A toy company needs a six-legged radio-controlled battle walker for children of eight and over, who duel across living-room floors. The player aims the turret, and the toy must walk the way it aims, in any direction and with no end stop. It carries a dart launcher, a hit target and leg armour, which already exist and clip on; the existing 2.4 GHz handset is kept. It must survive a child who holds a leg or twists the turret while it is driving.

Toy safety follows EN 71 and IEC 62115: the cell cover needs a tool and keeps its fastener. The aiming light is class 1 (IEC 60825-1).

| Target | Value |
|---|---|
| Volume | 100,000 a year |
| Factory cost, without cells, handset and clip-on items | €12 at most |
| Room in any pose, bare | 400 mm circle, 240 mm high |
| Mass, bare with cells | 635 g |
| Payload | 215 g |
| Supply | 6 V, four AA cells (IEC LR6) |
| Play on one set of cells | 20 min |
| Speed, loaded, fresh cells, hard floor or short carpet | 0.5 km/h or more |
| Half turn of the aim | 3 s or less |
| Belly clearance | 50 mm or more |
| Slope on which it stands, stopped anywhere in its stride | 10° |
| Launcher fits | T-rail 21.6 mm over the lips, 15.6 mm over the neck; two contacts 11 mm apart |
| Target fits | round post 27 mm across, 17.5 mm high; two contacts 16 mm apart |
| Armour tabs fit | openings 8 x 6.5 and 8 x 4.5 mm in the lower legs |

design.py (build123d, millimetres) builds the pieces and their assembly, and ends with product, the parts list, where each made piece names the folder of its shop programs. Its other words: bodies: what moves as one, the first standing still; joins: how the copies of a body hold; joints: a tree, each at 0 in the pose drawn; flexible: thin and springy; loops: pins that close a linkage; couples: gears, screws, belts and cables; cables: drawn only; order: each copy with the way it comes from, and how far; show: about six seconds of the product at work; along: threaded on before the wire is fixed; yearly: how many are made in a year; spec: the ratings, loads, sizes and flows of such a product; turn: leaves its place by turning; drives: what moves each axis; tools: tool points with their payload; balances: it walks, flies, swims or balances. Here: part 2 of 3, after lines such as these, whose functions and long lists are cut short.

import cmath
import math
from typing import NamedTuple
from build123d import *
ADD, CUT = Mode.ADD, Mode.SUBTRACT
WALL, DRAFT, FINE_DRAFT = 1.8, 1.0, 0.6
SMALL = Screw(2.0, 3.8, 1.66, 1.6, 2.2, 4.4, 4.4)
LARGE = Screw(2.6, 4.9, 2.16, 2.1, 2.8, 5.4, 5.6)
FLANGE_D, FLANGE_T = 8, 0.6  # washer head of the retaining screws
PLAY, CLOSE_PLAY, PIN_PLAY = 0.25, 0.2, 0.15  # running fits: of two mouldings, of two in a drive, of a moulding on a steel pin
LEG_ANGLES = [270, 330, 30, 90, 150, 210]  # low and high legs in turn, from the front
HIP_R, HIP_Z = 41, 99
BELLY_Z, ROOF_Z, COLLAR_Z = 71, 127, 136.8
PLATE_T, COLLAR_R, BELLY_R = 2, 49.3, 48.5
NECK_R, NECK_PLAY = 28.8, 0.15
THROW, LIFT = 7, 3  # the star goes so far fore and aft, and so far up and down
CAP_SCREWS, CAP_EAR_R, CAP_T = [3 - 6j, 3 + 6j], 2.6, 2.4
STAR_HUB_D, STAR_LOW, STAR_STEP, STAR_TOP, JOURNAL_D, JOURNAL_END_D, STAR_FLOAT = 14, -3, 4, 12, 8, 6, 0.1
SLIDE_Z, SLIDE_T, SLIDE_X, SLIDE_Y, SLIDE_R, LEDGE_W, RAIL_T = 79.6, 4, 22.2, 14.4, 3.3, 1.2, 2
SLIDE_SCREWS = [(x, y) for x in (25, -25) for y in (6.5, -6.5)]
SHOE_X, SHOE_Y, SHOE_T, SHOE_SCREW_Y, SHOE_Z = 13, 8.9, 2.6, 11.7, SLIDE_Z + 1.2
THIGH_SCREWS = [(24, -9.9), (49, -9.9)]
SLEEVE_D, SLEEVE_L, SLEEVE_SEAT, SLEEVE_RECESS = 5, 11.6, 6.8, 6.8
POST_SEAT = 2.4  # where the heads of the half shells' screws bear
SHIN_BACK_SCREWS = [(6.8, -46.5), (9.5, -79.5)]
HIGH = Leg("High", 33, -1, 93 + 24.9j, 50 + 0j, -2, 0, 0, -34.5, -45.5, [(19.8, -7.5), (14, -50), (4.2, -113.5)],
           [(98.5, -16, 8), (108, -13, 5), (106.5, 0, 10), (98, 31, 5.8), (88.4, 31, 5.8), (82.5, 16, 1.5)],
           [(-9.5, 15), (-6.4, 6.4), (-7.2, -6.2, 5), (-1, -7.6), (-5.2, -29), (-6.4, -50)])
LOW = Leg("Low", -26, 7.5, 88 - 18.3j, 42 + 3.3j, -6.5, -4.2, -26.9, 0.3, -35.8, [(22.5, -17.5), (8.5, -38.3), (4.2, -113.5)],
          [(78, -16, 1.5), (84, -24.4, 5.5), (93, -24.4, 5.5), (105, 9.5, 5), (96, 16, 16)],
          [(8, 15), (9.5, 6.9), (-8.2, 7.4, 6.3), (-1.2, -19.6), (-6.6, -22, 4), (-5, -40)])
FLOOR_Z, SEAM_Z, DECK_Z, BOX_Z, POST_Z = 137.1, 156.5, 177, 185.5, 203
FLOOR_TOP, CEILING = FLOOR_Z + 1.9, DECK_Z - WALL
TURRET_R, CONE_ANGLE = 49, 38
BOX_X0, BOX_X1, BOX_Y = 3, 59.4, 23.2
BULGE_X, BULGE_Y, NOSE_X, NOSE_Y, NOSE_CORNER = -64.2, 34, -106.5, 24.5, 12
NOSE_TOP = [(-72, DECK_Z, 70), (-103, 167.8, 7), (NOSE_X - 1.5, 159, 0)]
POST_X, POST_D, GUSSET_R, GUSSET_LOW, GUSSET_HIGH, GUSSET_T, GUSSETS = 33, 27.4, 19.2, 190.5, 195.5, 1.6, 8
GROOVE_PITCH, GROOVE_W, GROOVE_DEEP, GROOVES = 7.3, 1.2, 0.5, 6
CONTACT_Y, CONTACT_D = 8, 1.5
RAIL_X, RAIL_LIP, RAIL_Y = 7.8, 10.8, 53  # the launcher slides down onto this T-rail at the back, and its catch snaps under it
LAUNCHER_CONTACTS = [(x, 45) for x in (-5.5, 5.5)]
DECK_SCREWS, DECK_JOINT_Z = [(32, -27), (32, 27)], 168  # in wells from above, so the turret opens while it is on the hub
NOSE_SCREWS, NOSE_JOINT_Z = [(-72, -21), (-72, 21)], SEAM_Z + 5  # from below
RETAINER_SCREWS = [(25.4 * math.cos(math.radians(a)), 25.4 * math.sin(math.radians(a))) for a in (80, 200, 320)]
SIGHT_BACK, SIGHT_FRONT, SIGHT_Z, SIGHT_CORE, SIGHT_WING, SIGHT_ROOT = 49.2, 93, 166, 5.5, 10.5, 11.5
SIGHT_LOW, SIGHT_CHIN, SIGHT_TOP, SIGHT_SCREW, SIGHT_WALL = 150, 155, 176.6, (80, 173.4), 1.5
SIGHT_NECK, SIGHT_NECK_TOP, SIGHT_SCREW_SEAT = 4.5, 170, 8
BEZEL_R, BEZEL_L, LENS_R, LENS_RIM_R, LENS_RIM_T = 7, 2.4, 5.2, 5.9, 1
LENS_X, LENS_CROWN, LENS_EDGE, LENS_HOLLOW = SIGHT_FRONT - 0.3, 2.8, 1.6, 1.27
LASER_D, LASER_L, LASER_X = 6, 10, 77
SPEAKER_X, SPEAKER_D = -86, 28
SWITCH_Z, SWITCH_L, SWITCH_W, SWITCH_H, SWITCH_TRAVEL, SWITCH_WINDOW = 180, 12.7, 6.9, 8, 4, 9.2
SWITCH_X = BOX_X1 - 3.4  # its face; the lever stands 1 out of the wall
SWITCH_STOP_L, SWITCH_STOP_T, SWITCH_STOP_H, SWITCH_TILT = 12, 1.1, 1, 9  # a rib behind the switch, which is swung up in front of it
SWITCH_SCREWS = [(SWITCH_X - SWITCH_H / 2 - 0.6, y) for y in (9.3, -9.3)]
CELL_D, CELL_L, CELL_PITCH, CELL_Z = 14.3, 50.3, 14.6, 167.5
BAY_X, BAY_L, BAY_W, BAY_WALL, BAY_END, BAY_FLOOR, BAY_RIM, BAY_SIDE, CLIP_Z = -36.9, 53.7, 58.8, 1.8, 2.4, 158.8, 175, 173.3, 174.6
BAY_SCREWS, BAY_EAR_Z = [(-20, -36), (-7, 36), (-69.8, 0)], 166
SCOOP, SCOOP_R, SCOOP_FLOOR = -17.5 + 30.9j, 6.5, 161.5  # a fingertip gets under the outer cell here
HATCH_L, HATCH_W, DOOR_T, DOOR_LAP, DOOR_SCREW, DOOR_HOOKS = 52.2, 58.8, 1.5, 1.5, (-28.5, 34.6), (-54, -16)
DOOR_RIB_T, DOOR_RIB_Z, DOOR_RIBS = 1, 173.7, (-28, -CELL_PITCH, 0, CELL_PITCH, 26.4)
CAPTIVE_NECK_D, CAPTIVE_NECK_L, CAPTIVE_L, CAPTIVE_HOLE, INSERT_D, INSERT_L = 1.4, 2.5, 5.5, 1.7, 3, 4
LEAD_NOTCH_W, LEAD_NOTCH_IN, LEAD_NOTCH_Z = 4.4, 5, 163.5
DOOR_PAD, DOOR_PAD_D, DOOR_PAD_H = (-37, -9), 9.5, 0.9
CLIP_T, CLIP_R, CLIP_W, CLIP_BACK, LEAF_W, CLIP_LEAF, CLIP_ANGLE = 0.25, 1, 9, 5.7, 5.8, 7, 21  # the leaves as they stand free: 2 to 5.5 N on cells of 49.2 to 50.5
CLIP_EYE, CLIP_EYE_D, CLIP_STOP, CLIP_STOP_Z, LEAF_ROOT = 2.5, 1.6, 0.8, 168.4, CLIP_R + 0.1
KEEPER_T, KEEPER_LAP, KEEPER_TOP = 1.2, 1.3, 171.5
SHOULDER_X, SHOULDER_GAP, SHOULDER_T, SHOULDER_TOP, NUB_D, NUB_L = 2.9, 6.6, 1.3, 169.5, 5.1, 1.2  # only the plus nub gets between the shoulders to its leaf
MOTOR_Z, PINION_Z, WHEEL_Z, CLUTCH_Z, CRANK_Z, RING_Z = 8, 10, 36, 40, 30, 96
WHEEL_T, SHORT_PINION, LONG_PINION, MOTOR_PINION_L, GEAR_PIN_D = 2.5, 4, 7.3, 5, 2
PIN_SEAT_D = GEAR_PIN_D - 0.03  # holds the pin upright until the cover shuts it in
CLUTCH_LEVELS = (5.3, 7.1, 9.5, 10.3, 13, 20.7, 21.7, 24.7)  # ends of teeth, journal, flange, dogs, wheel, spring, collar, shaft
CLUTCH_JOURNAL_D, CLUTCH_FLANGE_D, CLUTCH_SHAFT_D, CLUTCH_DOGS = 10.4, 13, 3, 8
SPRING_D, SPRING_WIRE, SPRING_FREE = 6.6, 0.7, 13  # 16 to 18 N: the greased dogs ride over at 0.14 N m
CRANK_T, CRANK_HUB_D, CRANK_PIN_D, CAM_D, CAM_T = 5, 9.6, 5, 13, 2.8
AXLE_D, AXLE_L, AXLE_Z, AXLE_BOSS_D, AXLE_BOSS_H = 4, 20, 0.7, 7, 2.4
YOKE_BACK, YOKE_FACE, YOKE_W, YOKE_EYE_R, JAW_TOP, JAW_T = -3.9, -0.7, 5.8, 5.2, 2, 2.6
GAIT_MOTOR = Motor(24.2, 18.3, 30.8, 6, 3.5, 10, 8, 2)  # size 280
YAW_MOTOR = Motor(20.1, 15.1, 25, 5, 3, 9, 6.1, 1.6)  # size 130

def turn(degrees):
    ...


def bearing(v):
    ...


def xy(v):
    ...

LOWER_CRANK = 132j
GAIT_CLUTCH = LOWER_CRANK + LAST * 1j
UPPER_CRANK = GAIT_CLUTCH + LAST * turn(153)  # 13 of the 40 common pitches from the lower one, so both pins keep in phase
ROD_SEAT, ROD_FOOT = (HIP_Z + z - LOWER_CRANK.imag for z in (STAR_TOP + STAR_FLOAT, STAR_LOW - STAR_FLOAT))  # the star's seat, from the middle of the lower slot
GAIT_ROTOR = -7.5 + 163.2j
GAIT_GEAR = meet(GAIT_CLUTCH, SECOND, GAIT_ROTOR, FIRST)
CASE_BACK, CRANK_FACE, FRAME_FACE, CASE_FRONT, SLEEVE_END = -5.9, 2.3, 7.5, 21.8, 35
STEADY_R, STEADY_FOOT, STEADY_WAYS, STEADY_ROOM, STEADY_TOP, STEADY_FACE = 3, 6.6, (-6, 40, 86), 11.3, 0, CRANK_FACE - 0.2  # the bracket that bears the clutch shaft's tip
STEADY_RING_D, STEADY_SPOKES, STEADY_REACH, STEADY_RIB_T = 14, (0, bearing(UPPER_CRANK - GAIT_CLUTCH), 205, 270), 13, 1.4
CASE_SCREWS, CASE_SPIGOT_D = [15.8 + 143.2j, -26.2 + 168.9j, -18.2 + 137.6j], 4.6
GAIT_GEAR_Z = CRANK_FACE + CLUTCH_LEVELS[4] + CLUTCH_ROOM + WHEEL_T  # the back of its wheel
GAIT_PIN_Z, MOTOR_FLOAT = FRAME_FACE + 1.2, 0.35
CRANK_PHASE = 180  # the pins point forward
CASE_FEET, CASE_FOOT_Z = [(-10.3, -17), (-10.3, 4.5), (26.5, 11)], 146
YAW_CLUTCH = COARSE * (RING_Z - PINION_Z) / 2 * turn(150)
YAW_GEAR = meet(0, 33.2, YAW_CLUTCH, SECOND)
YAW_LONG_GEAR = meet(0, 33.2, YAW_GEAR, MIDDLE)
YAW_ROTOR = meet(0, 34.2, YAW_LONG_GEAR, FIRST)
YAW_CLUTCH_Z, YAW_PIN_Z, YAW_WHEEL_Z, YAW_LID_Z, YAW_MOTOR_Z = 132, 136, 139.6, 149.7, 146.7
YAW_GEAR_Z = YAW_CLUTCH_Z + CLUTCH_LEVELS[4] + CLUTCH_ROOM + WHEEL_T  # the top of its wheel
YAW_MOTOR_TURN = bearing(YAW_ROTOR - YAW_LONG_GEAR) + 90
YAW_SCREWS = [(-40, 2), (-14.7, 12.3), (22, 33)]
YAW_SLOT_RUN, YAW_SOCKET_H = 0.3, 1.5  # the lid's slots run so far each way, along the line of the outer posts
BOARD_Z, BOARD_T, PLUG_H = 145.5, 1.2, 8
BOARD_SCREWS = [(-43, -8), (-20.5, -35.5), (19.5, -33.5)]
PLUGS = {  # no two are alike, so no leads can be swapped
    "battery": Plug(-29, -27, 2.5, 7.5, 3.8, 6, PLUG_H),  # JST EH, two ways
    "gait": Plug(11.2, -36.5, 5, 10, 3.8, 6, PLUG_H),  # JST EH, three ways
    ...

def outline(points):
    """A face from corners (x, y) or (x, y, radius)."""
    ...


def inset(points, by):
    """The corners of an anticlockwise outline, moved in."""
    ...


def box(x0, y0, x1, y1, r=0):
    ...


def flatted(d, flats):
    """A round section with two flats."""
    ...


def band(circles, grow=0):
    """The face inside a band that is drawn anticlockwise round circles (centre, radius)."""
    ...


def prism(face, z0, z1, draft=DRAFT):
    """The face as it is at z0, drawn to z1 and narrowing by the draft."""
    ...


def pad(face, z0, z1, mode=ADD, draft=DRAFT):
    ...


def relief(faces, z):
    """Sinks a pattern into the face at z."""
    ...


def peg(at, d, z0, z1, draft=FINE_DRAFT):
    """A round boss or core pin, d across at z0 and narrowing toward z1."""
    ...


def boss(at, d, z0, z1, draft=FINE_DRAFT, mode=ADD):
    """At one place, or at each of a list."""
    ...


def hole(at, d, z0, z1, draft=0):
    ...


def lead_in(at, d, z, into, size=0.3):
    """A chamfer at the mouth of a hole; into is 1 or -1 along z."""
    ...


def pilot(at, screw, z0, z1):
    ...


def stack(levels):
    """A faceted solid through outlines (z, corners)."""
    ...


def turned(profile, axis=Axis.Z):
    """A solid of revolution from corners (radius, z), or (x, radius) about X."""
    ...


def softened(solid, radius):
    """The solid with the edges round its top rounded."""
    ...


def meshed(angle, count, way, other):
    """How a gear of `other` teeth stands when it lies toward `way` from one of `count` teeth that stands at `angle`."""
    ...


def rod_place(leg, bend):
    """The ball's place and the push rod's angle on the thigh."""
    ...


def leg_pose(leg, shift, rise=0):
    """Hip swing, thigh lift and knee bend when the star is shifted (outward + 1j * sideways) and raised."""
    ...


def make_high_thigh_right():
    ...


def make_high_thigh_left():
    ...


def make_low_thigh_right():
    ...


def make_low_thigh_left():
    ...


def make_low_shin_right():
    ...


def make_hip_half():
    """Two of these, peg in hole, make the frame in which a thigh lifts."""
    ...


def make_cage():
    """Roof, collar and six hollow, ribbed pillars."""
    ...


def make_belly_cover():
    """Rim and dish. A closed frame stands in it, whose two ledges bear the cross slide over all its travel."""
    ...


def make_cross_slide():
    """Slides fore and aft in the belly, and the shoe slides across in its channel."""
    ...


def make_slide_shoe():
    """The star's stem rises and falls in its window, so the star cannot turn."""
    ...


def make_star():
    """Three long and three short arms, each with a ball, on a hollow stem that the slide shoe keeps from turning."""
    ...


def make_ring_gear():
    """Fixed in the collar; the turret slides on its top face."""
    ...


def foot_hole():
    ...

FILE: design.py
def make_crank_rod():
    """A yoke: both crank pins run in its upright slots, which keeps it upright, and the lower eccentric between its jaws. The star swivels on its foot."""
    upper, run, jaw = UPPER_CRANK - LOWER_CRANK, (THROW - LIFT + 0.3) * 1j, (CAM_D + CLOSE_PLAY) / 2
    seat, step, foot, w = ROD_SEAT, ROD_SEAT - STAR_TOP + STAR_STEP + 0.2, ROD_FOOT, YOKE_W
    big, small = JOURNAL_D / 2, JOURNAL_END_D / 2
    with BuildPart() as rod:
        pad([(-w, -jaw - 1), (w, -jaw - 1), (w, jaw + JAW_T + 0.6, 2.5), (-w, jaw + JAW_T + 0.6, 2.5)], YOKE_FACE, YOKE_BACK)
        pad(band([(-1 + 7j, 4.4), (upper - 1j, 4.4)]), YOKE_FACE, YOKE_BACK)
        pad(band([(upper - run, YOKE_EYE_R), (upper + run, YOKE_EYE_R)]), YOKE_FACE, YOKE_BACK)
        pad([(0.1 - w, jaw), (w - 0.1, jaw), (w - 0.1, jaw + JAW_T, 2), (0.1 - w, jaw + JAW_T, 2)], YOKE_FACE, JAW_TOP, draft=0)
        blade = [(-3, seat + 1), (3, seat + 1), (w + 0.1, seat + 5), (w + 0.1, -jaw), (-w - 0.1, -jaw), (-w - 0.1, seat + 5)]
        pad(blade, YOKE_FACE, YOKE_BACK)
        pad(blade, YOKE_FACE, JAW_TOP, draft=0)
        pad(box(2 - w, seat + 4.6, w - 2, -jaw - JAW_T, 1), JAW_TOP, YOKE_FACE, CUT)
        add(Rot(-90, 0, 0) * turned([(0, foot), (small - 0.3, foot + 0.03), (small, foot + 0.33), (small, step), (big - 0.4, step + 0.03), (big - 0.08, step + 0.33), (big, seat), (big + 1.2, seat + 0.03), (big + 1.2, seat + 1.6), (0, seat + 2.4)]))
        add(foot_hole(), mode=CUT)
        for at in (0j, upper):
            pad(band([(at - run, (CRANK_PIN_D + CLOSE_PLAY) / 2), (at + run, (CRANK_PIN_D + CLOSE_PLAY) / 2)]), YOKE_BACK, YOKE_FACE, CUT, 0)
    return rod.part


# Gear cases

CRANK_ROOM = [(LOWER_CRANK, 13.2), (CASE_SCREWS[0], 2.3), (GAIT_GEAR - 6 + 3j, 6), (CASE_SCREWS[1], 2.3), (UPPER_CRANK, 13.9), (CASE_SCREWS[2], 2.3)]
GEAR_ROOM = [(LOWER_CRANK, 4.8), (CASE_SCREWS[0], 1.2), (GAIT_GEAR, 11.8), (GAIT_ROTOR - 5.5, 10), (CASE_SCREWS[1], 1.2), (GAIT_CLUTCH, 13.1)]
CASE_WALL = 1.5


def can(motor, grow=0):
    """The section of a motor's can."""
    return flatted(motor.d + 2 * grow, motor.flats + 2 * grow)


def case_foot(x, y, root):
    """A forked foot with two cheeks; it reaches along the pull from the case's face at root to a screw at x."""
    way, z0 = math.copysign(1, x - root), CASE_FOOT_Z
    pad(box(y - 4.3, z0 - 0.02, y + 4.3, z0 + 2.1), root - way * 0.3, x + way * 3, draft=FINE_DRAFT)
    for side in (y - 3.5, y + 3.5):
        add(stack([(z, box(side - t, z0 + 1, side + t, z0 + high)) for z, t, high in ((root - way * 0.3, 0.7, 6), (x + way * 2.8, 0.6, 2.4))]))
    add(Solid.extrude(Plane(origin=(y, z0 - 1, x), x_dir=(0, 0, way), z_dir=(0, 1, 0)) * band([(0j, LARGE.clear / 2), (5, LARGE.clear / 2 + 0.1)]), (0, 4, 0)), mode=CUT)


def rod_opening():
    return stack([(CASE_BACK + WALL, box(-16.8, 110, 16.8, 130.6)), (FRAME_FACE + 1, box(-17, 110, 17, 130.8))])


def make_crank_cover():
    """Holds the rod on its cranks; open below for the rod's foot."""
    inner = CASE_BACK + WALL
    with BuildPart() as cover:
        pad(band(CRANK_ROOM, CASE_WALL + 0.2), FRAME_FACE, CASE_BACK)
        pad(band(CRANK_ROOM, 0.2), FRAME_FACE, inner, CUT)
        add(rod_opening(), mode=CUT)
        for at in CASE_SCREWS:
            boss(at, LARGE.recess + 2.2, inner - 0.3, FRAME_FACE)
            hole(at, LARGE.recess, CASE_BACK, FRAME_FACE - 1.5, FINE_DRAFT)
            hole(at, LARGE.clear, 0, FRAME_FACE)
        for x, y in CASE_FEET[:2]:
            case_foot(x, y, CASE_BACK)
    return cover.part


def make_gear_frame():
    """The plate between cranks and reduction, with the bearings of both. A ribbed bracket reaches over the clutch pinion and bears its steel shaft."""
    back, cranks, rib = FRAME_FACE + WALL, [LOWER_CRANK, UPPER_CRANK], STEADY_RIB_T / 2
    with BuildPart() as frame:
        pad(band(CRANK_ROOM, CASE_WALL + 0.2), FRAME_FACE, back)
        pad(band(GEAR_ROOM, CASE_WALL + 0.25), FRAME_FACE, back)
        boss(cranks, AXLE_BOSS_D, back, back + AXLE_BOSS_H, DRAFT)
        hole(cranks, AXLE_D + PIN_PLAY, FRAME_FACE, back + AXLE_BOSS_H)
        lead_in(cranks, AXLE_D + PIN_PLAY, FRAME_FACE, 1)
        # Bracket, with gussets, and a spoked ring behind the plate
        pad(band([(GAIT_CLUTCH, STEADY_R), *((GAIT_CLUTCH + STEADY_FOOT * turn(angle), 1.3) for angle in STEADY_WAYS)]), FRAME_FACE, STEADY_TOP)
        chamfer(frame.edges().group_by(Axis.Z)[0], 0.4)
        gusset = stack([(z, box(STEADY_FOOT, -t, r, t)) for z, r, t in ((FRAME_FACE, STEADY_REACH, rib), (STEADY_TOP + 1, STEADY_FOOT + 2, rib - 0.1))])
        add([on(GAIT_CLUTCH, 0, angle) * gusset for angle in STEADY_WAYS])
        boss(GAIT_CLUTCH, STEADY_RING_D + 2 * STEADY_RIB_T + 0.2, back, back + AXLE_BOSS_H, DRAFT)
        add([on(GAIT_CLUTCH, 0, angle) * prism(box(STEADY_RING_D / 2, -rib, STEADY_REACH, rib), back, back + AXLE_BOSS_H) for angle in STEADY_SPOKES])
        hole(GAIT_CLUTCH, STEADY_RING_D + 0.2, back + AXLE_BOSS_H, back, DRAFT)
        hole(GAIT_CLUTCH, STEADY_ROOM, back, STEADY_FACE, DRAFT)
        hole(GAIT_CLUTCH, CLUTCH_SHAFT_D + PIN_PLAY, STEADY_TOP, STEADY_FACE)
        lead_in(GAIT_CLUTCH, CLUTCH_SHAFT_D + PIN_PLAY, STEADY_FACE, -1, 0.2)
        boss(GAIT_GEAR, 4.4, back, GAIT_GEAR_Z - WHEEL_T - SHORT_PINION - 0.15)
        hole(GAIT_GEAR, PIN_SEAT_D, GAIT_PIN_Z, back + 5)
        boss(CASE_SCREWS[2], LARGE.boss, back, back + 6.9)
        pilot(CASE_SCREWS[2], LARGE, FRAME_FACE, back + 6.9)
        hole(CASE_SCREWS[:2], CASE_SPIGOT_D + PIN_PLAY, FRAME_FACE, back)
    return frame.part


def spring_cup(at, face, collar):
    """Room for a clutch's spring and the bearing of its shaft, on a lid whose inside lies at face."""
    boss(at, SPRING_D + 4, face + 0.3, collar + 2.6, DRAFT)
    hole(at, SPRING_D + 1.2, face, collar + 0.15, DRAFT)
    hole(at, CLUTCH_SHAFT_D + PIN_PLAY, collar, collar + 3)
    lead_in(at, CLUTCH_SHAFT_D + PIN_PLAY, collar + 0.15, 1)


def make_gear_cover():
    """Closes the gait reduction, bears the far ends of its axles and cradles its motor; two spigots place it on the frame."""
    back, inner, motor = FRAME_FACE + WALL, CASE_FRONT - 1.9, Pos(*xy(GAIT_ROTOR))
    with BuildPart() as cover:
        pad(band(GEAR_ROOM, CASE_WALL + 0.2), back, CASE_FRONT)
        pad(band(GEAR_ROOM, 0.2), back, inner, CUT)
        for at in (LOWER_CRANK, UPPER_CRANK):
            boss(at, AXLE_BOSS_D, inner + 0.3, inner - AXLE_BOSS_H, DRAFT)
            hole(at, AXLE_D + PIN_PLAY, inner - AXLE_BOSS_H, AXLE_Z + AXLE_L + 0.2)
            lead_in(at, AXLE_D + PIN_PLAY, inner - AXLE_BOSS_H, 1)
        pad(motor * can(GAIT_MOTOR, 1.7), CASE_FRONT - 1, SLEEVE_END)
        boss(GAIT_GEAR, 4.4, inner + 0.3, GAIT_GEAR_Z + 0.15, 0)
        spring_cup(GAIT_CLUTCH, inner, CRANK_FACE + CLUTCH_LEVELS[6])
        pad(motor * can(GAIT_MOTOR, 0.3), SLEEVE_END, CASE_FRONT, CUT)
        hole(GAIT_ROTOR, GAIT_MOTOR.boss + 0.1, inner - 1, CASE_FRONT)
        hole(GAIT_GEAR, GEAR_PIN_D + PIN_PLAY, GAIT_GEAR_Z, CASE_FRONT - 0.9)
        for at in CASE_SCREWS[:2]:
            boss(at, LARGE.boss, inner + 0.3, back)
            boss(at, CASE_SPIGOT_D, back, FRAME_FACE + 0.6, 0)
            boss(at, CASE_SPIGOT_D, FRAME_FACE + 0.6, FRAME_FACE + 0.2, 40)
            pilot(at, LARGE, FRAME_FACE + 0.2, inner)
        case_foot(*CASE_FEET[2], CASE_FRONT)
    return cover.part


def make_yaw_lid():
    """Carries the upper ends of the yaw train's pins and, sunk in a pocket, its motor. The pins place it lengthwise, and slotted sockets on the two outer posts across."""
    top, motor = YAW_LID_Z + WALL, Pos(*xy(YAW_ROTOR)) * Rot(0, 0, YAW_MOTOR_TURN)
    ears = [complex(*at) for at in YAW_SCREWS]
    run, mouth = YAW_SLOT_RUN * turn(bearing(ears[2] - ears[0])), YAW_LID_Z - YAW_SOCKET_H
    slot = lambda at, d: band([(at - run, d / 2), (at + run, d / 2)])
    with BuildPart() as lid:
        pad(band([(ears[0], 3.6), (ears[1], 3.6), (YAW_GEAR, 12.5), (YAW_CLUTCH, 12)]), YAW_LID_Z, top, draft=0)
        boss(YAW_LONG_GEAR, 25, YAW_LID_Z, top, 0)
        pad(band([(YAW_ROTOR, 7), (ears[2], 3.6)]), YAW_LID_Z, top, draft=0)
        pad(motor * can(YAW_MOTOR, 1.45), top, YAW_MOTOR_Z + 12, draft=FINE_DRAFT)
        pad(motor * can(YAW_MOTOR, 1.45), top, YAW_MOTOR_Z - WALL, draft=FINE_DRAFT)
        pad(motor * can(YAW_MOTOR, 0.2), YAW_MOTOR_Z + 12, YAW_MOTOR_Z, CUT, FINE_DRAFT)
        hole(YAW_ROTOR, YAW_MOTOR.boss + 0.1, YAW_MOTOR_Z - WALL, YAW_MOTOR_Z)
        spring_cup(YAW_CLUTCH, YAW_LID_Z, YAW_CLUTCH_Z + CLUTCH_LEVELS[6])
        for at, gear_top in ((YAW_GEAR, YAW_GEAR_Z), (YAW_LONG_GEAR, YAW_WHEEL_Z + WHEEL_T + LONG_PINION)):
            boss(at, 4.6, YAW_LID_Z + 0.3, top + 2, 0)
            boss(at, 4.4, YAW_LID_Z + 0.3, gear_top + 0.15, 0)
            hole(at, GEAR_PIN_D + PIN_PLAY, gear_top, top + 0.8)
        for at in ears[::2]:
            pad(slot(at, LARGE.boss + 2.6), top, mouth, draft=FINE_DRAFT)
            pad(slot(at, LARGE.boss - 0.1), mouth, YAW_LID_Z, CUT, FINE_DRAFT)
            pad(slot(at, LARGE.boss + 0.5), mouth, mouth + 0.35, CUT, 45)
            pad(slot(at, LARGE.clear), YAW_LID_Z, top, CUT, 0)
        hole(ears[1], LARGE.clear, YAW_LID_Z, top)
    return lid.part


# Turret

def cone(less=0, low=FLOOR_Z):
    """The underside of the turret's two bulges."""
    slope = math.tan(math.radians(CONE_ANGLE))
    r = lambda z: TURRET_R - 0.4 + (z - FLOOR_Z) / slope - less / math.sin(math.radians(CONE_ANGLE))
    return turned([(0, low), (r(low), low), (r(SEAM_Z + 1), SEAM_Z + 1), (0, SEAM_Z + 1)])


def nose_plan(less=0):
    return inset([(-25, -BULGE_Y), (-25, BULGE_Y), (BULGE_X - 3, BULGE_Y, 20), (NOSE_X, NOSE_Y, NOSE_CORNER), (NOSE_X, -NOSE_Y, NOSE_CORNER), (BULGE_X - 3, -BULGE_Y, 20)], less)


def grooves(z0, z1):
    """The upright grooves of the turret's left face; they run out at z0."""
    lean = lambda z: abs(z - SEAM_Z) * math.tan(math.radians(DRAFT))
    groove = stack([(z, box(BOX_X1 - lean(z) - GROOVE_DEEP, -w, BOX_X1 + 1, w)) for z, w in ((z0, GROOVE_W / 2 + abs(z1 - z0) * 0.01), (z1, GROOVE_W / 2))])
    add([Pos(0, (k - (GROOVES - 1) / 2) * GROOVE_PITCH) * groove for k in range(GROOVES)], mode=CUT)


def cross_groove(reach=1):
    """The level groove of the left face, half in each shell."""
    half = (GROOVES - 1) / 2 * GROOVE_PITCH + GROOVE_W / 2
    return prism(box(BOX_X1 - GROOVE_DEEP, -half, BOX_X1 + reach, half), SEAM_Z - GROOVE_W / 2, SEAM_Z + GROOVE_W / 2, 0)


def screw_wells(places, face, joint):
    """Wells for the screws that join the shells; each ends in a socket for the other shell's post."""
    way = math.copysign(1, joint - face)
    boss(places, LARGE.recess + 2.8, face + way, joint + way)
    hole(places, LARGE.recess + 0.2, face, joint - way * WALL, FINE_DRAFT)
    hole(places, LARGE.clear, face, joint)
    hole(places, LARGE.boss + 0.2, joint + way, joint)


BULGES = [box(BULGE_X, -BULGE_Y, -20, BULGE_Y), box(20, -BOX_Y, BOX_X1, BOX_Y)]
FLOOR_OPENING = [(-6.6, -23.7, 1), (17.3, -23.7, 1), (17.3, -14, 1), (22.3, -14, 1), (22.3, 17.2, 1), (9.8, 17.2, 0.8), (9.8, 19.2, 0.8), (-6.6, 19.2, 1)]


def make_lower_shell():
    """Floor, neck and both bulges; the nose's grille plate lies inside the upper shell's rim."""
    plate, neck_end = SEAM_Z + WALL, ROOF_Z - 0.2
    with BuildPart() as shell:
        boss((0, 0), 2 * TURRET_R, SEAM_Z, FLOOR_Z, DRAFT)
        for plan in BULGES:
            add(prism(plan, SEAM_Z, FLOOR_Z) & cone())
        hole((0, 0), 2 * (TURRET_R - WALL), SEAM_Z, FLOOR_TOP, DRAFT)
        for plan in BULGES:
            add(prism(inset(plan, WALL), SEAM_Z, FLOOR_TOP) & cone(WALL, FLOOR_TOP), mode=CUT)
        grooves(FLOOR_Z, SEAM_Z - 1.8)
        add(cross_groove(), mode=CUT)
        # Grille plate and speaker seat
        pad(outline(nose_plan(WALL + 0.2)) & outline(box(NOSE_X, -40, BULGE_X + WALL, 40)), SEAM_Z, plate, draft=0)
        add(turned([(SPEAKER_D / 2 - 2, plate), (SPEAKER_D / 2 + 1.3, plate), (SPEAKER_D / 2 + 1.3, plate + 1.9), (SPEAKER_D / 2 + 0.1, plate + 1.9), (SPEAKER_D / 2 + 0.1, plate + 1), (SPEAKER_D / 2 - 2, plate + 1)]).moved(Pos(SPEAKER_X, 0)))
        hole([SPEAKER_X + radius * turn(360 / count * k) for radius, count in ((0, 1), (4.6, 6), (9.2, 12)) for k in range(count)], 3, SEAM_Z, plate)
        # Neck
        add(turned([(NECK_R - WALL - 0.2, FLOOR_Z), (NECK_R - WALL, neck_end), (NECK_R - 0.3, neck_end), (NECK_R, neck_end + 0.3), (NECK_R, ROOF_Z + PLATE_T + 0.3), (NECK_R + 0.1, FLOOR_Z)]))
        boss(RETAINER_SCREWS, LARGE.boss, FLOOR_Z, neck_end)
        pilot(RETAINER_SCREWS, LARGE, neck_end, FLOOR_Z)
        pad(box(CASE_FEET[0][0] - 0.7, -25.7, CASE_FEET[0][0] + 0.7, 25.7), FLOOR_Z, neck_end + 1, draft=FINE_DRAFT)  # bears the gear case
        pad(FLOOR_OPENING, FLOOR_Z, FLOOR_TOP, CUT, 0)
        # Yaw train
        hole(YAW_CLUTCH, CLUTCH_JOURNAL_D + CLOSE_PLAY, FLOOR_Z, FLOOR_TOP)
        hole(YAW_ROTOR, 3, FLOOR_Z, FLOOR_TOP)
        for at, gear_foot in ((YAW_GEAR, YAW_GEAR_Z - WHEEL_T - SHORT_PINION), (YAW_LONG_GEAR, YAW_WHEEL_Z)):
            boss(at, 4.4, FLOOR_TOP, gear_foot - 0.15)
            boss(at, 4.4, FLOOR_Z, FLOOR_Z - 2.3, 0)
            hole(at, PIN_SEAT_D, gear_foot, YAW_PIN_Z)
        # Posts for lid, gear case, board and upper shell
        for places, top in ((YAW_SCREWS, YAW_LID_Z), (CASE_FEET, CASE_FOOT_Z), (BOARD_SCREWS, BOARD_Z)):
            boss(places, LARGE.boss, FLOOR_TOP, top)
            pilot(places, LARGE, top, FLOOR_Z + 1.1)
        stop = CASE_FRONT + GAIT_MOTOR.body + GAIT_MOTOR.tabs / 2 + MOTOR_FLOAT  # behind the gait motor
        add(prism(box(stop - 0.15, GAIT_ROTOR.real - 0.9, BOX_X1 - WALL - 0.2, GAIT_ROTOR.real + 0.9), 144.6, GAIT_ROTOR.imag + 1, 0.55))
        boss(DECK_SCREWS, LARGE.boss + 2.2, FLOOR_TOP, DECK_JOINT_Z - 7)
        boss(DECK_SCREWS, LARGE.boss + 0.1, DECK_JOINT_Z - 7, DECK_JOINT_Z)
        hole(DECK_SCREWS, LARGE.boss - 1.2, FLOOR_Z, DECK_JOINT_Z - 8.8, FINE_DRAFT)
        pilot(DECK_SCREWS, LARGE, DECK_JOINT_Z, DECK_JOINT_Z - 7.4)
        screw_wells(NOSE_SCREWS, SEAM_Z, NOSE_JOINT_Z)
    return shell.part


def sight_notch():
    return stack([(SEAM_Z, box(-SIGHT_NECK - 0.35, -55, SIGHT_NECK + 0.35, -44)), (SIGHT_NECK_TOP + 0.1, box(-SIGHT_NECK - 0.1, -55, SIGHT_NECK + 0.1, -44))])


def switch_window(reach=1):
    return prism(box(BOX_X1 - 4, -SWITCH_WINDOW / 2, BOX_X1 + reach, SWITCH_WINDOW / 2), SWITCH_Z - 2, SWITCH_Z + 2, 0)


def nose(less=0):
    """The hood on the turret's right side."""
    side = inset([(-20, SEAM_Z - 5), (-20, DECK_Z), *NOSE_TOP, (NOSE_X - 1.5, SEAM_Z - 5)], less)
    solid = (prism(nose_plan(less), SEAM_Z, DECK_Z + 1) & Solid.extrude(Plane.XZ.offset(-40) * outline(side), (0, -80, 0))).solid()
    return solid if less else solid.fillet(2.5, [e for e in solid.edges() if min(v.Z for v in e.vertices()) > SEAM_Z + 1 and e.center().X < -26 and not (e.geom_type == GeomType.LINE and abs(e.tangent_at(0).Y) > 0.999 and e.center().X > NOSE_X + 1)])


def hatch(grow=0):
    """The opening over the cells and over the scoop."""
    return [outline(inset(box(BAY_X - HATCH_L / 2, -HATCH_W / 2, BAY_X + HATCH_L / 2, HATCH_W / 2, 1), -grow)), scoop(grow)]

def make_upper_shell():
    """Deck, hood, ribbed box, the gusseted post for the target and the rail for the launcher."""
    block, post = box(BOX_X0, -BOX_Y, BOX_X1, BOX_Y), (POST_X, 0)
    yaw_back, switch_back = YAW_MOTOR_Z + YAW_MOTOR.body + YAW_MOTOR.tabs / 2 + MOTOR_FLOAT, SWITCH_X - SWITCH_H - 0.1
    with BuildPart() as shell:
        add(softened(peg((0, 0), 2 * TURRET_R, SEAM_Z, DECK_Z, DRAFT), 1))
        add(nose())
        pad(block, SEAM_Z, BOX_Z)
        add(softened(peg(post, POST_D, BOX_Z, POST_Z, DRAFT), 0.6))
        gusset = stack([(z, box(POST_D / 2 - 1, -t / 2, r, t / 2)) for z, r, t in ((BOX_Z, GUSSET_R, GUSSET_T), (GUSSET_LOW, GUSSET_R - 0.2, GUSSET_T - 0.15), (GUSSET_HIGH, POST_D / 2 - 0.4, GUSSET_T - 0.3))])
        add([Pos(*post) * Rot(0, 0, 360 / GUSSETS * k) * gusset for k in range(GUSSETS)])
        rail = [(RAIL_X - WALL, TURRET_R - 3), (RAIL_X, TURRET_R - 3), (RAIL_X, RAIL_Y - WALL), (RAIL_LIP, RAIL_Y - WALL), (RAIL_LIP, RAIL_Y), (RAIL_X - WALL, RAIL_Y)]
        rail = stack([(SEAM_Z, rail), (DECK_Z - 1.2, inset(rail, 0.2))])
        add([rail, rail.mirror(Plane.YZ)])
        hole((0, 0), 2 * (TURRET_R - WALL), SEAM_Z, CEILING, DRAFT)
        add(nose(WALL), mode=CUT)
        pad(inset(block, WALL), SEAM_Z, BOX_Z - WALL, CUT)
        hole(post, POST_D - 2 * WALL, BOX_Z - WALL - 0.1, POST_Z - WALL, DRAFT)
        grooves(BOX_Z + 1, SEAM_Z + 2.5)
        add(cross_groove(), mode=CUT)
        for places, top in (([(POST_X, s * CONTACT_Y) for s in (1, -1)], POST_Z), (LAUNCHER_CONTACTS, DECK_Z)):
            boss(places, CONTACT_D + 2.5, top - 1, top - 3.5, 0)
            hole(places, CONTACT_D, top - 3.5, top)
        screw_wells(DECK_SCREWS, DECK_Z, DECK_JOINT_Z)
        # Switch window
        add(switch_window(), mode=CUT)
        pad(box(BOX_X1 - 1.3, SWITCH_WINDOW / 2 - 2, BOX_X1 + 1, SWITCH_WINDOW / 2), SWITCH_Z, BOX_Z + 1, CUT, 0)
        # Notch for the sight, hatch for the cells
        add(sight_notch(), mode=CUT)
        for opening in hatch():
            pad(opening, CEILING - 0.1, DECK_Z + 1, CUT, 0)
        # Posts, and the stops behind switch and yaw motor
        for at, low in ((NOSE_SCREWS, NOSE_JOINT_Z), (BAY_SCREWS, BAY_EAR_Z + WALL)):
            boss(at, LARGE.boss + 0.2, CEILING + 0.3, low)
            pilot(at, LARGE, low, CEILING - 0.4)
        boss(DOOR_SCREW, 2 * INSERT_D + 0.2, CEILING + 0.3, DECK_Z - INSERT_L - 2.4)
        hole(DOOR_SCREW, INSERT_D, DECK_Z, DECK_Z - INSERT_L - 1.2)
        boss(SWITCH_SCREWS, LARGE.boss, BOX_Z - 1, SWITCH_Z - SWITCH_W / 2 + 0.2)  # short, so that the screws' flanges squeeze the switch
        pilot(SWITCH_SCREWS, LARGE, SWITCH_Z - SWITCH_W / 2 + 0.2, BOX_Z - WALL)
        pad(box(switch_back - SWITCH_STOP_T / 2, -SWITCH_L / 2, BOX_X1 - 1.5, SWITCH_L / 2), BOX_Z - 1, SWITCH_Z + SWITCH_W / 2, draft=0)
        pad(box(switch_back - SWITCH_STOP_T, -SWITCH_STOP_L / 2, switch_back, SWITCH_STOP_L / 2), BOX_Z - 1, SWITCH_Z + SWITCH_W / 2 - SWITCH_STOP_H)
        boss(YAW_ROTOR, 3, CEILING + 0.3, yaw_back, 0)
    return shell.part


SIGHT_PLANS = (  # core, wing and root
    [(SIGHT_BACK, SIGHT_LOW), (SIGHT_BACK + 10, SIGHT_LOW), (SIGHT_FRONT, SIGHT_CHIN, 1), (SIGHT_FRONT, SIGHT_TOP, 1.5), (SIGHT_BACK, SIGHT_TOP)],
    box(SIGHT_BACK + 10, SIGHT_Z - 7, SIGHT_FRONT - 0.1, SIGHT_Z + 6.5), box(SIGHT_BACK + 0.1, SIGHT_LOW + 0.4, SIGHT_BACK + 16.5, SIGHT_Z + 4.5))


def sight_room(screw_side, more=0):
    """The hollow of the housing, the way for the leads and the lens's groove."""
    wall, x, rim = SIGHT_WALL - more, LENS_X, LENS_RIM_R + 0.1
    rooms = [prism(inset(plan, wall + extra), 0, top - wall) for plan, top, extra in zip(SIGHT_PLANS, (SIGHT_CORE, SIGHT_WING, SIGHT_ROOT), (0, 0.3, 0.3))]
    if screw_side:
        rooms.append(prism(inset(box(SIGHT_BACK + 0.4, SIGHT_Z, SIGHT_FRONT - 2.8, SIGHT_TOP - 0.2), wall), 0, SIGHT_SCREW_SEAT - 0.6 + more))
    way = prism(box(SIGHT_BACK - 6, SEAM_Z + SIGHT_WALL, SIGHT_BACK + 3, SIGHT_NECK_TOP - SIGHT_WALL), 0, SIGHT_NECK - SIGHT_WALL, 0)
    groove = turned([(x - 2, 0), (x + 5, 0), (x + 5, LENS_R + 0.1), (x + LENS_RIM_T + 0.15, LENS_R + 0.1), (x + LENS_RIM_T + 0.1, rim), (x - 0.1, rim), (x - 0.15, LENS_R - 0.4), (x - 2, LENS_R - 0.4)], Axis.X)
    return [*rooms, way, Pos(0, SIGHT_Z) * groove]


def sight_half(screw_side):
    """Half the sight's housing: x forward, y up. Its neck and flange sit in a notch of the upper shell."""
    (core, wing, root), axis, w = SIGHT_PLANS, Pos(0, SIGHT_Z), SIGHT_WALL
    bevelled = lambda plan, top, by: stack([(0, plan), (top - by, inset(plan, 0.2)), (top, [(x, y + math.copysign(by, SIGHT_Z - 2 - y)) for x, y, _ in inset(plan, 0.25)])])
    with BuildPart() as half:
        add(softened(prism(core, 0, SIGHT_CORE), 0.8))
        add(bevelled(wing, SIGHT_WING, 1.3))
        add(bevelled(root, SIGHT_ROOT, 1.3))
        if screw_side:
            ridge = prism(box(SIGHT_BACK + 0.2, SIGHT_Z + 3.9, SIGHT_FRONT - 2.5, SIGHT_TOP + 0.2), 0, SIGHT_WING - 0.4)
            add(ridge.fillet(2.6, ridge.edges().group_by(Axis.Z)[-1].sort_by(Axis.Y)[-1:]))
        add(axis * turned([(SIGHT_FRONT - 1, 0), (SIGHT_FRONT + BEZEL_L + 0.3, 0), (SIGHT_FRONT + BEZEL_L, BEZEL_R - 0.5, 0.8), (SIGHT_FRONT - 1, BEZEL_R)], Axis.X) & prism(box(80, 150, 110, 180), 0, 10, 0))
        pad(box(SIGHT_BACK - 4.9, SEAM_Z + 0.05, SIGHT_BACK + 1, SIGHT_NECK_TOP), 0, SIGHT_NECK, draft=FINE_DRAFT)
        pad(box(SIGHT_BACK - 5, SEAM_Z + 0.3, SIGHT_BACK - 2.8, SIGHT_NECK_TOP - 0.3), 0, SIGHT_NECK + 2.5, draft=FINE_DRAFT)
        for room in sight_room(screw_side):
            add(room, mode=CUT)
        # Cradle of the aiming light
        for x in (LASER_X - 0.7, LASER_X + 6.5, LASER_X + LASER_L + 0.7):
            pad(box(x - 0.75, SIGHT_Z - 6, x + 0.75, SIGHT_Z + 5.4), SIGHT_WING - w + 0.3, 0, draft=FINE_DRAFT)
        add(axis * turned([(LASER_X - 3, 0), (LASER_X + LASER_L + 3, 0), (LASER_X + LASER_L + 3, 2), (LASER_X + LASER_L + 0.1, 2), (LASER_X + LASER_L + 0.05, LASER_D / 2 + 0.05), (LASER_X - 0.05, LASER_D / 2 + 0.05), (LASER_X - 0.1, 2), (LASER_X - 3, 2)], Axis.X), mode=CUT)
        boss(SIGHT_SCREW, SMALL.boss + 0.5, SIGHT_SCREW_SEAT - 0.3 if screw_side else SIGHT_CORE - 0.5, 0)
        if screw_side:
            hole(SIGHT_SCREW, SMALL.recess - 0.2, SIGHT_WING + 1, SIGHT_SCREW_SEAT)
            hole(SIGHT_SCREW, SMALL.clear + 0.1, 0, SIGHT_WING, 0.5)
            mirror(about=Plane.XY, mode=Mode.REPLACE)
        else:
            pilot(SIGHT_SCREW, SMALL, 0, SIGHT_CORE - 0.9)
    return half.part


def make_sight_left():
    return sight_half(True)


def make_sight_right():
    return sight_half(False)


def make_lens():
    """A clear dome, hollowed so that it leaves the beam parallel."""
    with BuildPart() as lens:
        with BuildSketch(Plane.XZ):
            with BuildLine():
                Polyline((LENS_R, LENS_EDGE), (LENS_R, LENS_RIM_T), (LENS_RIM_R, LENS_RIM_T), (LENS_RIM_R, 0), (LENS_R, 0))
                TangentArc((0, LENS_HOLLOW), (LENS_R, 0), tangent=(1, 0))
                Line((0, LENS_HOLLOW), (0, LENS_CROWN))
                TangentArc((0, LENS_CROWN), (LENS_R, LENS_EDGE), tangent=(1, 0))
            make_face()
        revolve(axis=Axis.Z)
    return lens.part


# Battery bay

CELL_Y = [(k - 1.5) * CELL_PITCH for k in range(4)]
END_CONTACTS = [Pos(BAY_X - BAY_L / 2, y, CLIP_Z) for y in (CELL_Y[0], CELL_Y[3])]
BRIDGE_CONTACTS = [Pos(BAY_X - BAY_L / 2, 0, CLIP_Z), *(Pos(BAY_X + BAY_L / 2, s * CELL_PITCH, CLIP_Z) * Rot(0, 0, 180) for s in (-1, 1))]
CLIPS = [*((at, CLIP_W / 2) for at in END_CONTACTS), *((at, (CLIP_W + CELL_PITCH) / 2) for at in BRIDGE_CONTACTS)]  # each with half its width
BERTHS = [Pos(BAY_X, y) * Rot(0, 0, 0 if k % 2 else 180) for k, y in enumerate(CELL_Y)]  # of the cells, plus toward +x


def lead_notches():
    """Where the leads from the nose dive under the tray."""
    return [prism(box(BAY_X - BAY_L / 2 - 3, y - LEAD_NOTCH_W / 2, BAY_X - BAY_L / 2 + LEAD_NOTCH_IN, y + LEAD_NOTCH_W / 2), BAY_FLOOR, LEAD_NOTCH_Z) for y in (CELL_Y[0], 0, CELL_Y[3])]


def scoop(grow=0):
    return band([(SCOOP - 5j, SCOOP_R - 0.2), (SCOOP, SCOOP_R)], grow)


def polarity_marks():
    """A cell's outline in two halves, with a plus and a minus."""
    half = [(1, -3.4), (19, -3.4), (19, -1.4), (20.5, -1.4), (20.5, 1.4), (19, 1.4), (19, 3.4), (1, 3.4)]
    bar = lambda x, long, wide: outline(box(x - long, -wide, x + long, wide))
    return [outline(half).cut(bar(14.5, 2.2, 0.55), bar(14.5, 0.55, 2.2)).face(), (outline(box(-19, -3.4, -0.2, 3.4)) - bar(-14.5, 2.2, 0.55)).face()]


def make_battery_tray():
    """Each contact hangs over an end wall, and two keepers hold its back to the wall against the push of the cell."""
    plan, floor, widest = box(BAY_X - BAY_L / 2, -BAY_W / 2, BAY_X + BAY_L / 2, BAY_W / 2, 0.6), CELL_Z - CELL_D / 2 - 0.05, BAY_EAR_Z + WALL
    x, y, back = BAY_L / 2 + BAY_END, BAY_W / 2 + BAY_WALL, -BAY_END - CLIP_T - 0.02
    with BuildPart() as tray:
        for end in (BAY_RIM, BAY_FLOOR):
            pad(box(BAY_X - x, -y, BAY_X + x, y, 2.4), widest, end, draft=FINE_DRAFT)
        for end in (BAY_RIM, SCOOP_FLOOR - 1.5):
            pad(scoop(1.5), widest, end, draft=FINE_DRAFT)
        for sx, sy in BAY_SCREWS:
            root = complex(min(sx, BAY_X + BAY_L / 2 - 1.9), math.copysign(BAY_W / 2, sy)) if sy else complex(BAY_X - BAY_L / 2, 0)
            pad(band([(root, 4), (complex(sx, sy), 3.4)]), BAY_EAR_Z, widest, draft=0)
            hole((sx, sy), LARGE.clear, BAY_EAR_Z, widest)
        pad(plan, BAY_RIM, floor, CUT, FINE_DRAFT)
        pad(scoop(), BAY_RIM, SCOOP_FLOOR, CUT, FINE_DRAFT)
        pad(box(BAY_X - BAY_L / 2 + 2, -40, BAY_X + BAY_L / 2 - 2, 20), BAY_SIDE, BAY_RIM, CUT, 0)
        for at in CELL_Y[:3]:
            pad(box(BAY_X - 18, at + CELL_PITCH / 2 - 0.7, BAY_X + 18, at + CELL_PITCH / 2 + 0.7), floor, floor + 3, draft=DRAFT)
        relief([at * mark for at in BERTHS for mark in polarity_marks()], floor)
        # Keepers, each over a groove that gives its steel room
        for at, half in CLIPS:
            for s in (1, -1):
                edge, tip = half + 0.15, half - KEEPER_LAP
                keeper = [(0.5 - BAY_END, edge), (0.5 - BAY_END, edge + KEEPER_T), (back - KEEPER_T, edge + KEEPER_T), (back - KEEPER_T, tip), (back, tip), (back, edge)]
                add(at * prism([(u, s * v) for u, v in keeper], widest - CLIP_Z, KEEPER_TOP - CLIP_Z, FINE_DRAFT))
                for end in (BAY_RIM, BAY_FLOOR):
                    add(at * stack([(z - CLIP_Z, box(-BAY_END - 0.1, s * (tip - 1.1 - lean), 0.9 - BAY_END + lean, s * (edge + lean))) for z, lean in ((widest, 0), (end, 0.1))]), mode=CUT)
            add(at * prism(box(-3, -half - 0.15, 1, half + 0.15), 0.25 - CLIP_R, 1, 0), mode=CUT)
        # A stop behind each leaf, so that loading a cell cannot flatten it, and the shoulders beside the plus leaves
        for at in BERTHS:
            for angle in (0, 180):
                add(at * Rot(0, 0, angle) * prism(box(BAY_L / 2 - CLIP_STOP, -1.4, BAY_L / 2 + 0.5, 1.4), floor, CLIP_STOP_Z, FINE_DRAFT))
            for s in (1, -1):
                levels = ((floor, SHOULDER_X, 0), (SHOULDER_TOP, SHOULDER_X - 0.1, 0.1), (SHOULDER_TOP + 3, 0.3, 0.13))
                add(at * stack([(z, box(BAY_L / 2 - out, s * (SHOULDER_GAP / 2 + lean), BAY_L / 2 + 0.5, s * (SHOULDER_GAP / 2 + SHOULDER_T + 0.2 - lean))) for z, out, lean in levels]))
        add(lead_notches(), mode=CUT)
    return tray.part


def make_battery_door():
    """A ribbed plate with two hooks under the deck at the front. Its screw is threaded once through the tight hole at the back, and stays in it."""
    top, edge, reach = DECK_Z + DOOR_T, -HATCH_W / 2 + 0.1, HATCH_L / 2 - 0.15
    with BuildPart() as door:
        for opening in hatch(DOOR_LAP):
            pad(opening, DECK_Z, top, draft=10)
        pad(band([(complex(DOOR_SCREW[0], HATCH_W / 2 - 2), 5), (complex(*DOOR_SCREW), 3)]), DECK_Z, top, draft=0)
        hole(DOOR_SCREW, CAPTIVE_HOLE, DECK_Z, top)
        for x in (DOOR_RIB_T / 2 - reach, -12, 12, reach - DOOR_RIB_T / 2):
            pad(box(BAY_X + x - DOOR_RIB_T / 2, DOOR_RIBS[0], BAY_X + x + DOOR_RIB_T / 2, DOOR_RIBS[-1]), DECK_Z, CELL_Z + CELL_D / 2 + 0.45, draft=0)
        for y in DOOR_RIBS:
            pad(box(BAY_X - reach + 0.5, y - DOOR_RIB_T / 2 - 0.05, BAY_X + reach - 0.5, y + DOOR_RIB_T / 2 + 0.05), DECK_Z, DOOR_RIB_Z)
        boss(DOOR_PAD, DOOR_PAD_D, top, top + DOOR_PAD_H, 5)
        hole(DOOR_PAD, DOOR_PAD_D - 2.6, DECK_Z, top, 5)
        for x in DOOR_HOOKS:
            pad(box(x - 3.3, edge - 3, x + 3.3, edge), DECK_Z, top, CUT, 0)
            pad(box(x - 3, edge, x + 3, edge + 1.6), DECK_Z, CEILING - 1.5, draft=DRAFT)
            pad(box(x - 2.8, edge - 1.8, x + 2.8, edge + 0.7), CEILING - 0.1, CEILING - 1.5, draft=0)
    return door.part


def leaf_gaps(centres):
    """From and to, across a contact, where there is no leaf."""
    edges = [min(centres) - CLIP_W / 2, *(y + s * LEAF_W / 2 for y in centres for s in (-1, 1)), max(centres) + CLIP_W / 2]
    return list(zip(edges[::2], edges[1::2]))


def contact(centres):
    """A clip that straddles the tray's end wall, with a leaf for each cell. Origin: top of the wall's inner face; +x toward the cell."""
    t, r, lean = CLIP_T, CLIP_R, turn(CLIP_ANGLE)
    a, b = complex(r - BAY_END, -r), complex(-r, -r)
    side = lambda radius: [a - radius - CLIP_BACK * 1j, a - radius, a + radius * turn(135), a + radius * 1j, b + radius * 1j, b + radius * turn(45 + CLIP_ANGLE / 2), b + radius * lean, b + (radius - CLIP_LEAF * 1j) * lean]
    y0, y1 = min(centres) - CLIP_W / 2, max(centres) + CLIP_W / 2
    with BuildPart() as clip:
        with BuildSketch(Plane.XZ.offset(-y1)):
            with BuildLine():
                for radius in (r, r + t):
                    p = [xy(v) for v in side(radius)]
                    Line(p[0], p[1]), ThreePointArc(*p[1:4]), Line(p[3], p[4]), ThreePointArc(*p[4:7]), Line(p[6], p[7])
                for k in (0, -1):
                    Line(xy(side(r)[k]), xy(side(r + t)[k]))
            make_face()
        extrude(amount=y1 - y0)
        for start, end in leaf_gaps(centres):
            pad(box(-LEAF_ROOT, start, 5, end), -CLIP_LEAF - 2, 1, CUT, 0)
        with Locations(Plane.YZ.offset(-BAY_END) * Pos(0, -r - CLIP_BACK + CLIP_EYE)):
            Cylinder(CLIP_EYE_D / 2, 1.2, mode=CUT)
    return clip.part


def make_end_contact():
    return contact([0])


def make_bridge_contact():
    return contact([-CELL_PITCH / 2, CELL_PITCH / 2])


BOARD = [(-52, -18.5, 2), (-46, -29, 2), (-35, -29, 1), (-18, -42, 2), (17, -42, 2), (25, -36.5, 2), (25, -28, 1), (-13.7, -28, 1), (-13.7, 2.8, 1), (-26, 2.8, 2), (-37, -2, 2), (-52, -2, 1)]


def make_board():
    with BuildPart() as board:
        pad(BOARD, 0, BOARD_T, draft=0)
        for at in BOARD_SCREWS:
            hole(at, LARGE.clear, 0, BOARD_T)
    return board.part


# Bought parts

def pan_screw(screw, shank, flange=False):
    """A cross-recessed pan head on a shank's corners (radius, z)."""
    head = screw.head / 2
    seat = [(FLANGE_D / 2, 0), (FLANGE_D / 2, FLANGE_T), (head, FLANGE_T)] if flange else [(head, 0)]
    with BuildPart() as part:
        add(turned([*shank, *seat, (head, 0.58 * screw.high), (0.68 * head, screw.high), (0, screw.high)]))
        with Locations((0, 0, screw.high)):
            for angle in (0, 90):
                Box(0.55 * screw.head, 0.13 * screw.head, screw.high, rotation=(0, 0, angle), mode=CUT)
    return part.part


def tapping_screw(screw, length, flange=False):
    r = screw.d / 2
    return pan_screw(screw, [(0, -length), (0.2 * r, -length), (r, 0.8 * screw.d - length), (r, 0)], flange)


def captive_screw():
    r, neck = SMALL.d / 2, CAPTIVE_NECK_D / 2
    return pan_screw(SMALL, [(0, -CAPTIVE_L), (r - 0.25, -CAPTIVE_L), (r, 0.25 - CAPTIVE_L), (r, -CAPTIVE_NECK_L), (neck, -CAPTIVE_NECK_L), (neck, 0)])


def insert():
    return turned(box(SMALL.d / 2, -INSERT_L, INSERT_D / 2, 0))


def dowel(length, d=GEAR_PIN_D):
    r = d / 2
    return turned([(0, 0), (r - 0.2, 0), (r, 0.2), (r, length - 0.2), (r - 0.2, length), (0, length)])


def motor_can(m):
    """Front face on z = 0, shaft toward +z."""
    with BuildPart() as motor:
        add(softened(prism(can(m), m.cap - m.body, 0, 0), 0.9))
        pad(can(m, -0.5), m.cap - m.body, -m.body, draft=0)
        boss((0, 0), m.boss, 0, m.boss_h, 0)
        hole((0, 0), GEAR_PIN_D + 0.04, m.boss_h, -m.boss_h - 1)
        boss((0, 0), m.boss, -m.body, -m.body - m.tabs / 2, 0)
        for x in (-0.33 * m.d, 0.33 * m.d):
            pad(box(x - 0.2, -m.d / 20, x + 0.2, m.d / 20), -m.body, -m.body - m.tabs, draft=0)
    return motor.part


def motor_shaft(m):
    with BuildPart() as shaft:
        boss((0, 0), GEAR_PIN_D, -m.boss_h - 0.9, m.shaft, 0)
        chamfer(shaft.edges().group_by(Axis.Z)[-1], 0.2)
    return shaft.part


def cell():
    r = CELL_D / 2
    return turned([(0, 0), (r - 0.4, 0), (r, 0.5), (r, CELL_L - NUB_L - 0.5), (r - 0.4, CELL_L - NUB_L), (NUB_D / 2, CELL_L - NUB_L), (NUB_D / 2, CELL_L), (0, CELL_L)])


def speaker():
    """Rim on z = 0, sound toward +z, terminals at -y."""
    r = SPEAKER_D / 2
    with BuildPart() as part:
        add(turned([(0, -5), (6.75, -5, 0.5), (6.75, -3.1), (11.4, -3.1), (11.7, -1.1), (r, -1.1), (r, 0), (r - 2, 0), (r - 2, -0.4), (9, -0.4), (4.9, -1.8), (0, -0.7)]))
        pad(box(-2.6, -10.7, 2.6, -7.1), -3.1, -3.8, draft=0)
    return part.part


def switch_body():
    with BuildPart() as body:
        frame = box(-SWITCH_L / 2, -SWITCH_W / 2, SWITCH_L / 2, SWITCH_W / 2)
        pad(inset(frame, 0.2), 0, SWITCH_H, draft=0)
        pad(frame, 0.8, SWITCH_H, draft=0)
        pad(box(-4.1, -1.6, 4.1, 1.6), SWITCH_H - 1, SWITCH_H, CUT, 0)
        for x in (-4.7, 0, 4.7):
            pad(box(x - 0.6, -0.2, x + 0.6, 0.2), 0, -3.2, draft=0)
    return body.part


def switch_lever():
    with BuildPart() as lever:
        pad(box(-SWITCH_TRAVEL / 2 - 2, -1.5, -SWITCH_TRAVEL / 2 + 2, 1.5), SWITCH_H - 0.95, SWITCH_H + 4, draft=0)
    return lever.part


def laser():
    return turned([(0, 0), (LASER_D / 2, 0), (LASER_D / 2, LASER_L), (1.5, LASER_L), (1.5, LASER_L - 1), (0, LASER_L - 1)])


def contact_pin():
    r = CONTACT_D / 2 + 0.04
    return turned([(0, -5), (r, -5), (r, 0), (1.1, 0), (0.7, 0.9), (1.4, 1), (1.4, 1.6), (0, 1.6)])


def plug(p):
    """A socket with its keyed plug in it."""
    plan = box(-p.length / 2, -p.width / 2, p.length / 2, p.width / 2)
    with BuildPart() as part:
        pad(plan, 0, p.socket, draft=0)
        pad(inset(plan, 0.3), p.socket, p.high, draft=0)
    return part.part


# Places

def frames(angle, leg):
    """Where hip, thigh, shin and push rod of one leg stand while the cranks point forward."""
    swing, lift, bend = leg_pose(leg, THROW * turn(LEG_ANGLES[0] - angle))
    hip = Rot(0, 0, angle) * Pos(HIP_R, 0, HIP_Z) * Rot(0, 0, swing)
    thigh = hip * Rot(90, 0, 0) * Rot(0, 0, lift)
    ball, slope = rod_place(leg, bend)
    return hip, thigh, thigh * Pos(*xy(leg.knee)) * Rot(0, 0, leg.lean + bend) * Pos(0, -leg.pivot), thigh * Pos(*xy(ball)) * Rot(0, 0, slope)


def both_sides(at, z):
    return [at * Pos(0, 0, z), at * FLIP * Pos(0, 0, z)]


def sleeves(leg, thigh, shin):
    return [thigh * Pos(*xy(leg.guide)), shin * Pos(0, leg.pivot), shin * Pos(0, leg.pin)]


def leg_screws(leg, hip, thigh, shin, rod):
    """Two in the cap; two thigh posts and both ends of the guide; both ends of the knee's two pins and five shin posts."""
    return [*(rod * Pos(*xy(at), CAP_T) for at in CAP_SCREWS), *(thigh * Pos(*at, POST_SEAT) for at in THIGH_SCREWS),
            *(end for at in sleeves(leg, thigh, shin) for end in both_sides(at, SLEEVE_SEAT)),
            *(shin * Pos(*at, POST_SEAT) for at in SHIN_BACK_SCREWS), *(shin * Pos(*at, -POST_SEAT) * FLIP for at in leg.screws)]


def on(at, z, angle=0):
    return Pos(*xy(at), z) * Rot(0, 0, angle)


def point(place, *local):
    return [round(v, 4) for v in (place * Pos(*local)).position]


def way(place, *local):
    return [round(v, 6) for v in (place * Pos(*local)).position - place.position]


def names(piece, *numbers):
    return [f"{piece}-{n}" for n in numbers]


FLIP = Rot(180, 0, 0)  # keeps a gear's first tooth where it is
CASE = Location(Plane.YZ)
SIGHT = Rot(0, 0, LEG_ANGLES[0]) * Rot(90, 0, 0)
LEGS = [(leg, *frames(angle, leg)) for angle, leg in zip(LEG_ANGLES, (LOW, HIGH) * 3)]
STAR, SHOE = Pos(0, -THROW, HIP_Z), Pos(0, -THROW, SHOE_Z)
SWITCH = Pos(SWITCH_X - SWITCH_H, 0, SWITCH_Z) * CASE
SPEAKER = Pos(SPEAKER_X, 0, SEAM_Z + WALL + 1) * Rot(0, 0, -90) * FLIP
GAIT_MOTOR_AT, YAW_MOTOR_AT = CASE * on(GAIT_ROTOR, CASE_FRONT) * FLIP, on(YAW_ROTOR, YAW_MOTOR_Z, YAW_MOTOR_TURN) * FLIP
PLUGS_AT = {name: Pos(p.x, p.y, BOARD_Z + BOARD_T) for name, p in PLUGS.items()}

# How the gears stand, from each output back to its motor
GAIT_CLUTCH_TURN = meshed(CRANK_PHASE, CRANK_Z, bearing(GAIT_CLUTCH - LOWER_CRANK), PINION_Z)
GAIT_GEAR_TURN = meshed(GAIT_CLUTCH_TURN, CLUTCH_Z, bearing(GAIT_GEAR - GAIT_CLUTCH), PINION_Z)
GAIT_ROTOR_TURN = meshed(GAIT_GEAR_TURN, WHEEL_Z, bearing(GAIT_ROTOR - GAIT_GEAR), MOTOR_Z)
YAW_CLUTCH_TURN = bearing(YAW_CLUTCH) * (1 - RING_Z / PINION_Z)
YAW_GEAR_TURN = meshed(YAW_CLUTCH_TURN, CLUTCH_Z, bearing(YAW_GEAR - YAW_CLUTCH), PINION_Z)
YAW_LONG_TURN = meshed(YAW_GEAR_TURN, WHEEL_Z, bearing(YAW_LONG_GEAR - YAW_GEAR), PINION_Z)
YAW_ROTOR_TURN = meshed(YAW_LONG_TURN, WHEEL_Z, bearing(YAW_ROTOR - YAW_LONG_GEAR), MOTOR_Z)
CLUTCHES = [CASE * on(GAIT_CLUTCH, CRANK_FACE, GAIT_CLUTCH_TURN), on(YAW_CLUTCH, YAW_CLUTCH_Z, YAW_CLUTCH_TURN)]
BODY_SCREWS = [  # retainer 1-3, shells 4-7, tray 8-10, yaw lid 11-13, gear case 14-16, board 17-19
    *(Pos(*at, ROOF_Z - 0.2 - PLATE_T) * FLIP for at in RETAINER_SCREWS),
    *(Pos(*at, DECK_JOINT_Z + WALL) for at in DECK_SCREWS), *(Pos(*at, NOSE_JOINT_Z - WALL) * FLIP for at in NOSE_SCREWS), *(Pos(*at, BAY_EAR_Z) * FLIP for at in BAY_SCREWS),
    *(Pos(*at, YAW_LID_Z + WALL) for at in YAW_SCREWS), *(Pos(*at, CASE_FOOT_Z + 2.05) for at in CASE_FEET), *(Pos(*at, BOARD_Z + BOARD_T) for at in BOARD_SCREWS)]
WASHER_SCREWS = [  # cross slide 1-4, star 5, switch 6-7, shoe 8-9
    *(Pos(*at, SLIDE_Z + SLIDE_T + 0.2) for at in SLIDE_SCREWS), STAR * Pos(0, 0, STAR_LOW - STAR_FLOAT) * FLIP,
    *(Pos(*at, SWITCH_Z - SWITCH_W / 2) * FLIP for at in SWITCH_SCREWS), *(Pos(0, s * SHOE_SCREW_Y - THROW, SLIDE_Z + SLIDE_T) for s in (1, -1))]


def copies(piece, places):
    return [place * piece for place in places]


if __name__ == "__main__":
    low, high = LEGS[::2], LEGS[1::2]
    assembly = Compound(children=[
        Pos() * make_cage(),  # Cage-1
        Pos() * make_belly_cover(),  # Belly cover-1
        Pos(0, 0, ROOF_Z + PLATE_T) * make_ring_gear(),  # Ring gear-1
        Pos(0, -THROW, SLIDE_Z) * make_cross_slide(),  # Cross slide-1
        SHOE * make_slide_shoe(),  # Slide shoe-1
        STAR * make_star(),  # Star-1
        *copies(make_hip_half(), [leg[1] * side for leg in LEGS for side in (Pos(), FLIP)]),  # Hip half
        *copies(make_low_thigh_right(), [leg[2] for leg in low]),  # Low thigh right
        *copies(make_low_thigh_left(), [leg[2] for leg in low]),  # Low thigh left
        *copies(make_high_thigh_right(), [leg[2] for leg in high]),  # High thigh right
        *copies(make_high_thigh_left(), [leg[2] for leg in high]),  # High thigh left
        *copies(make_low_shin_right(), [leg[3] for leg in low]),  # Low shin right
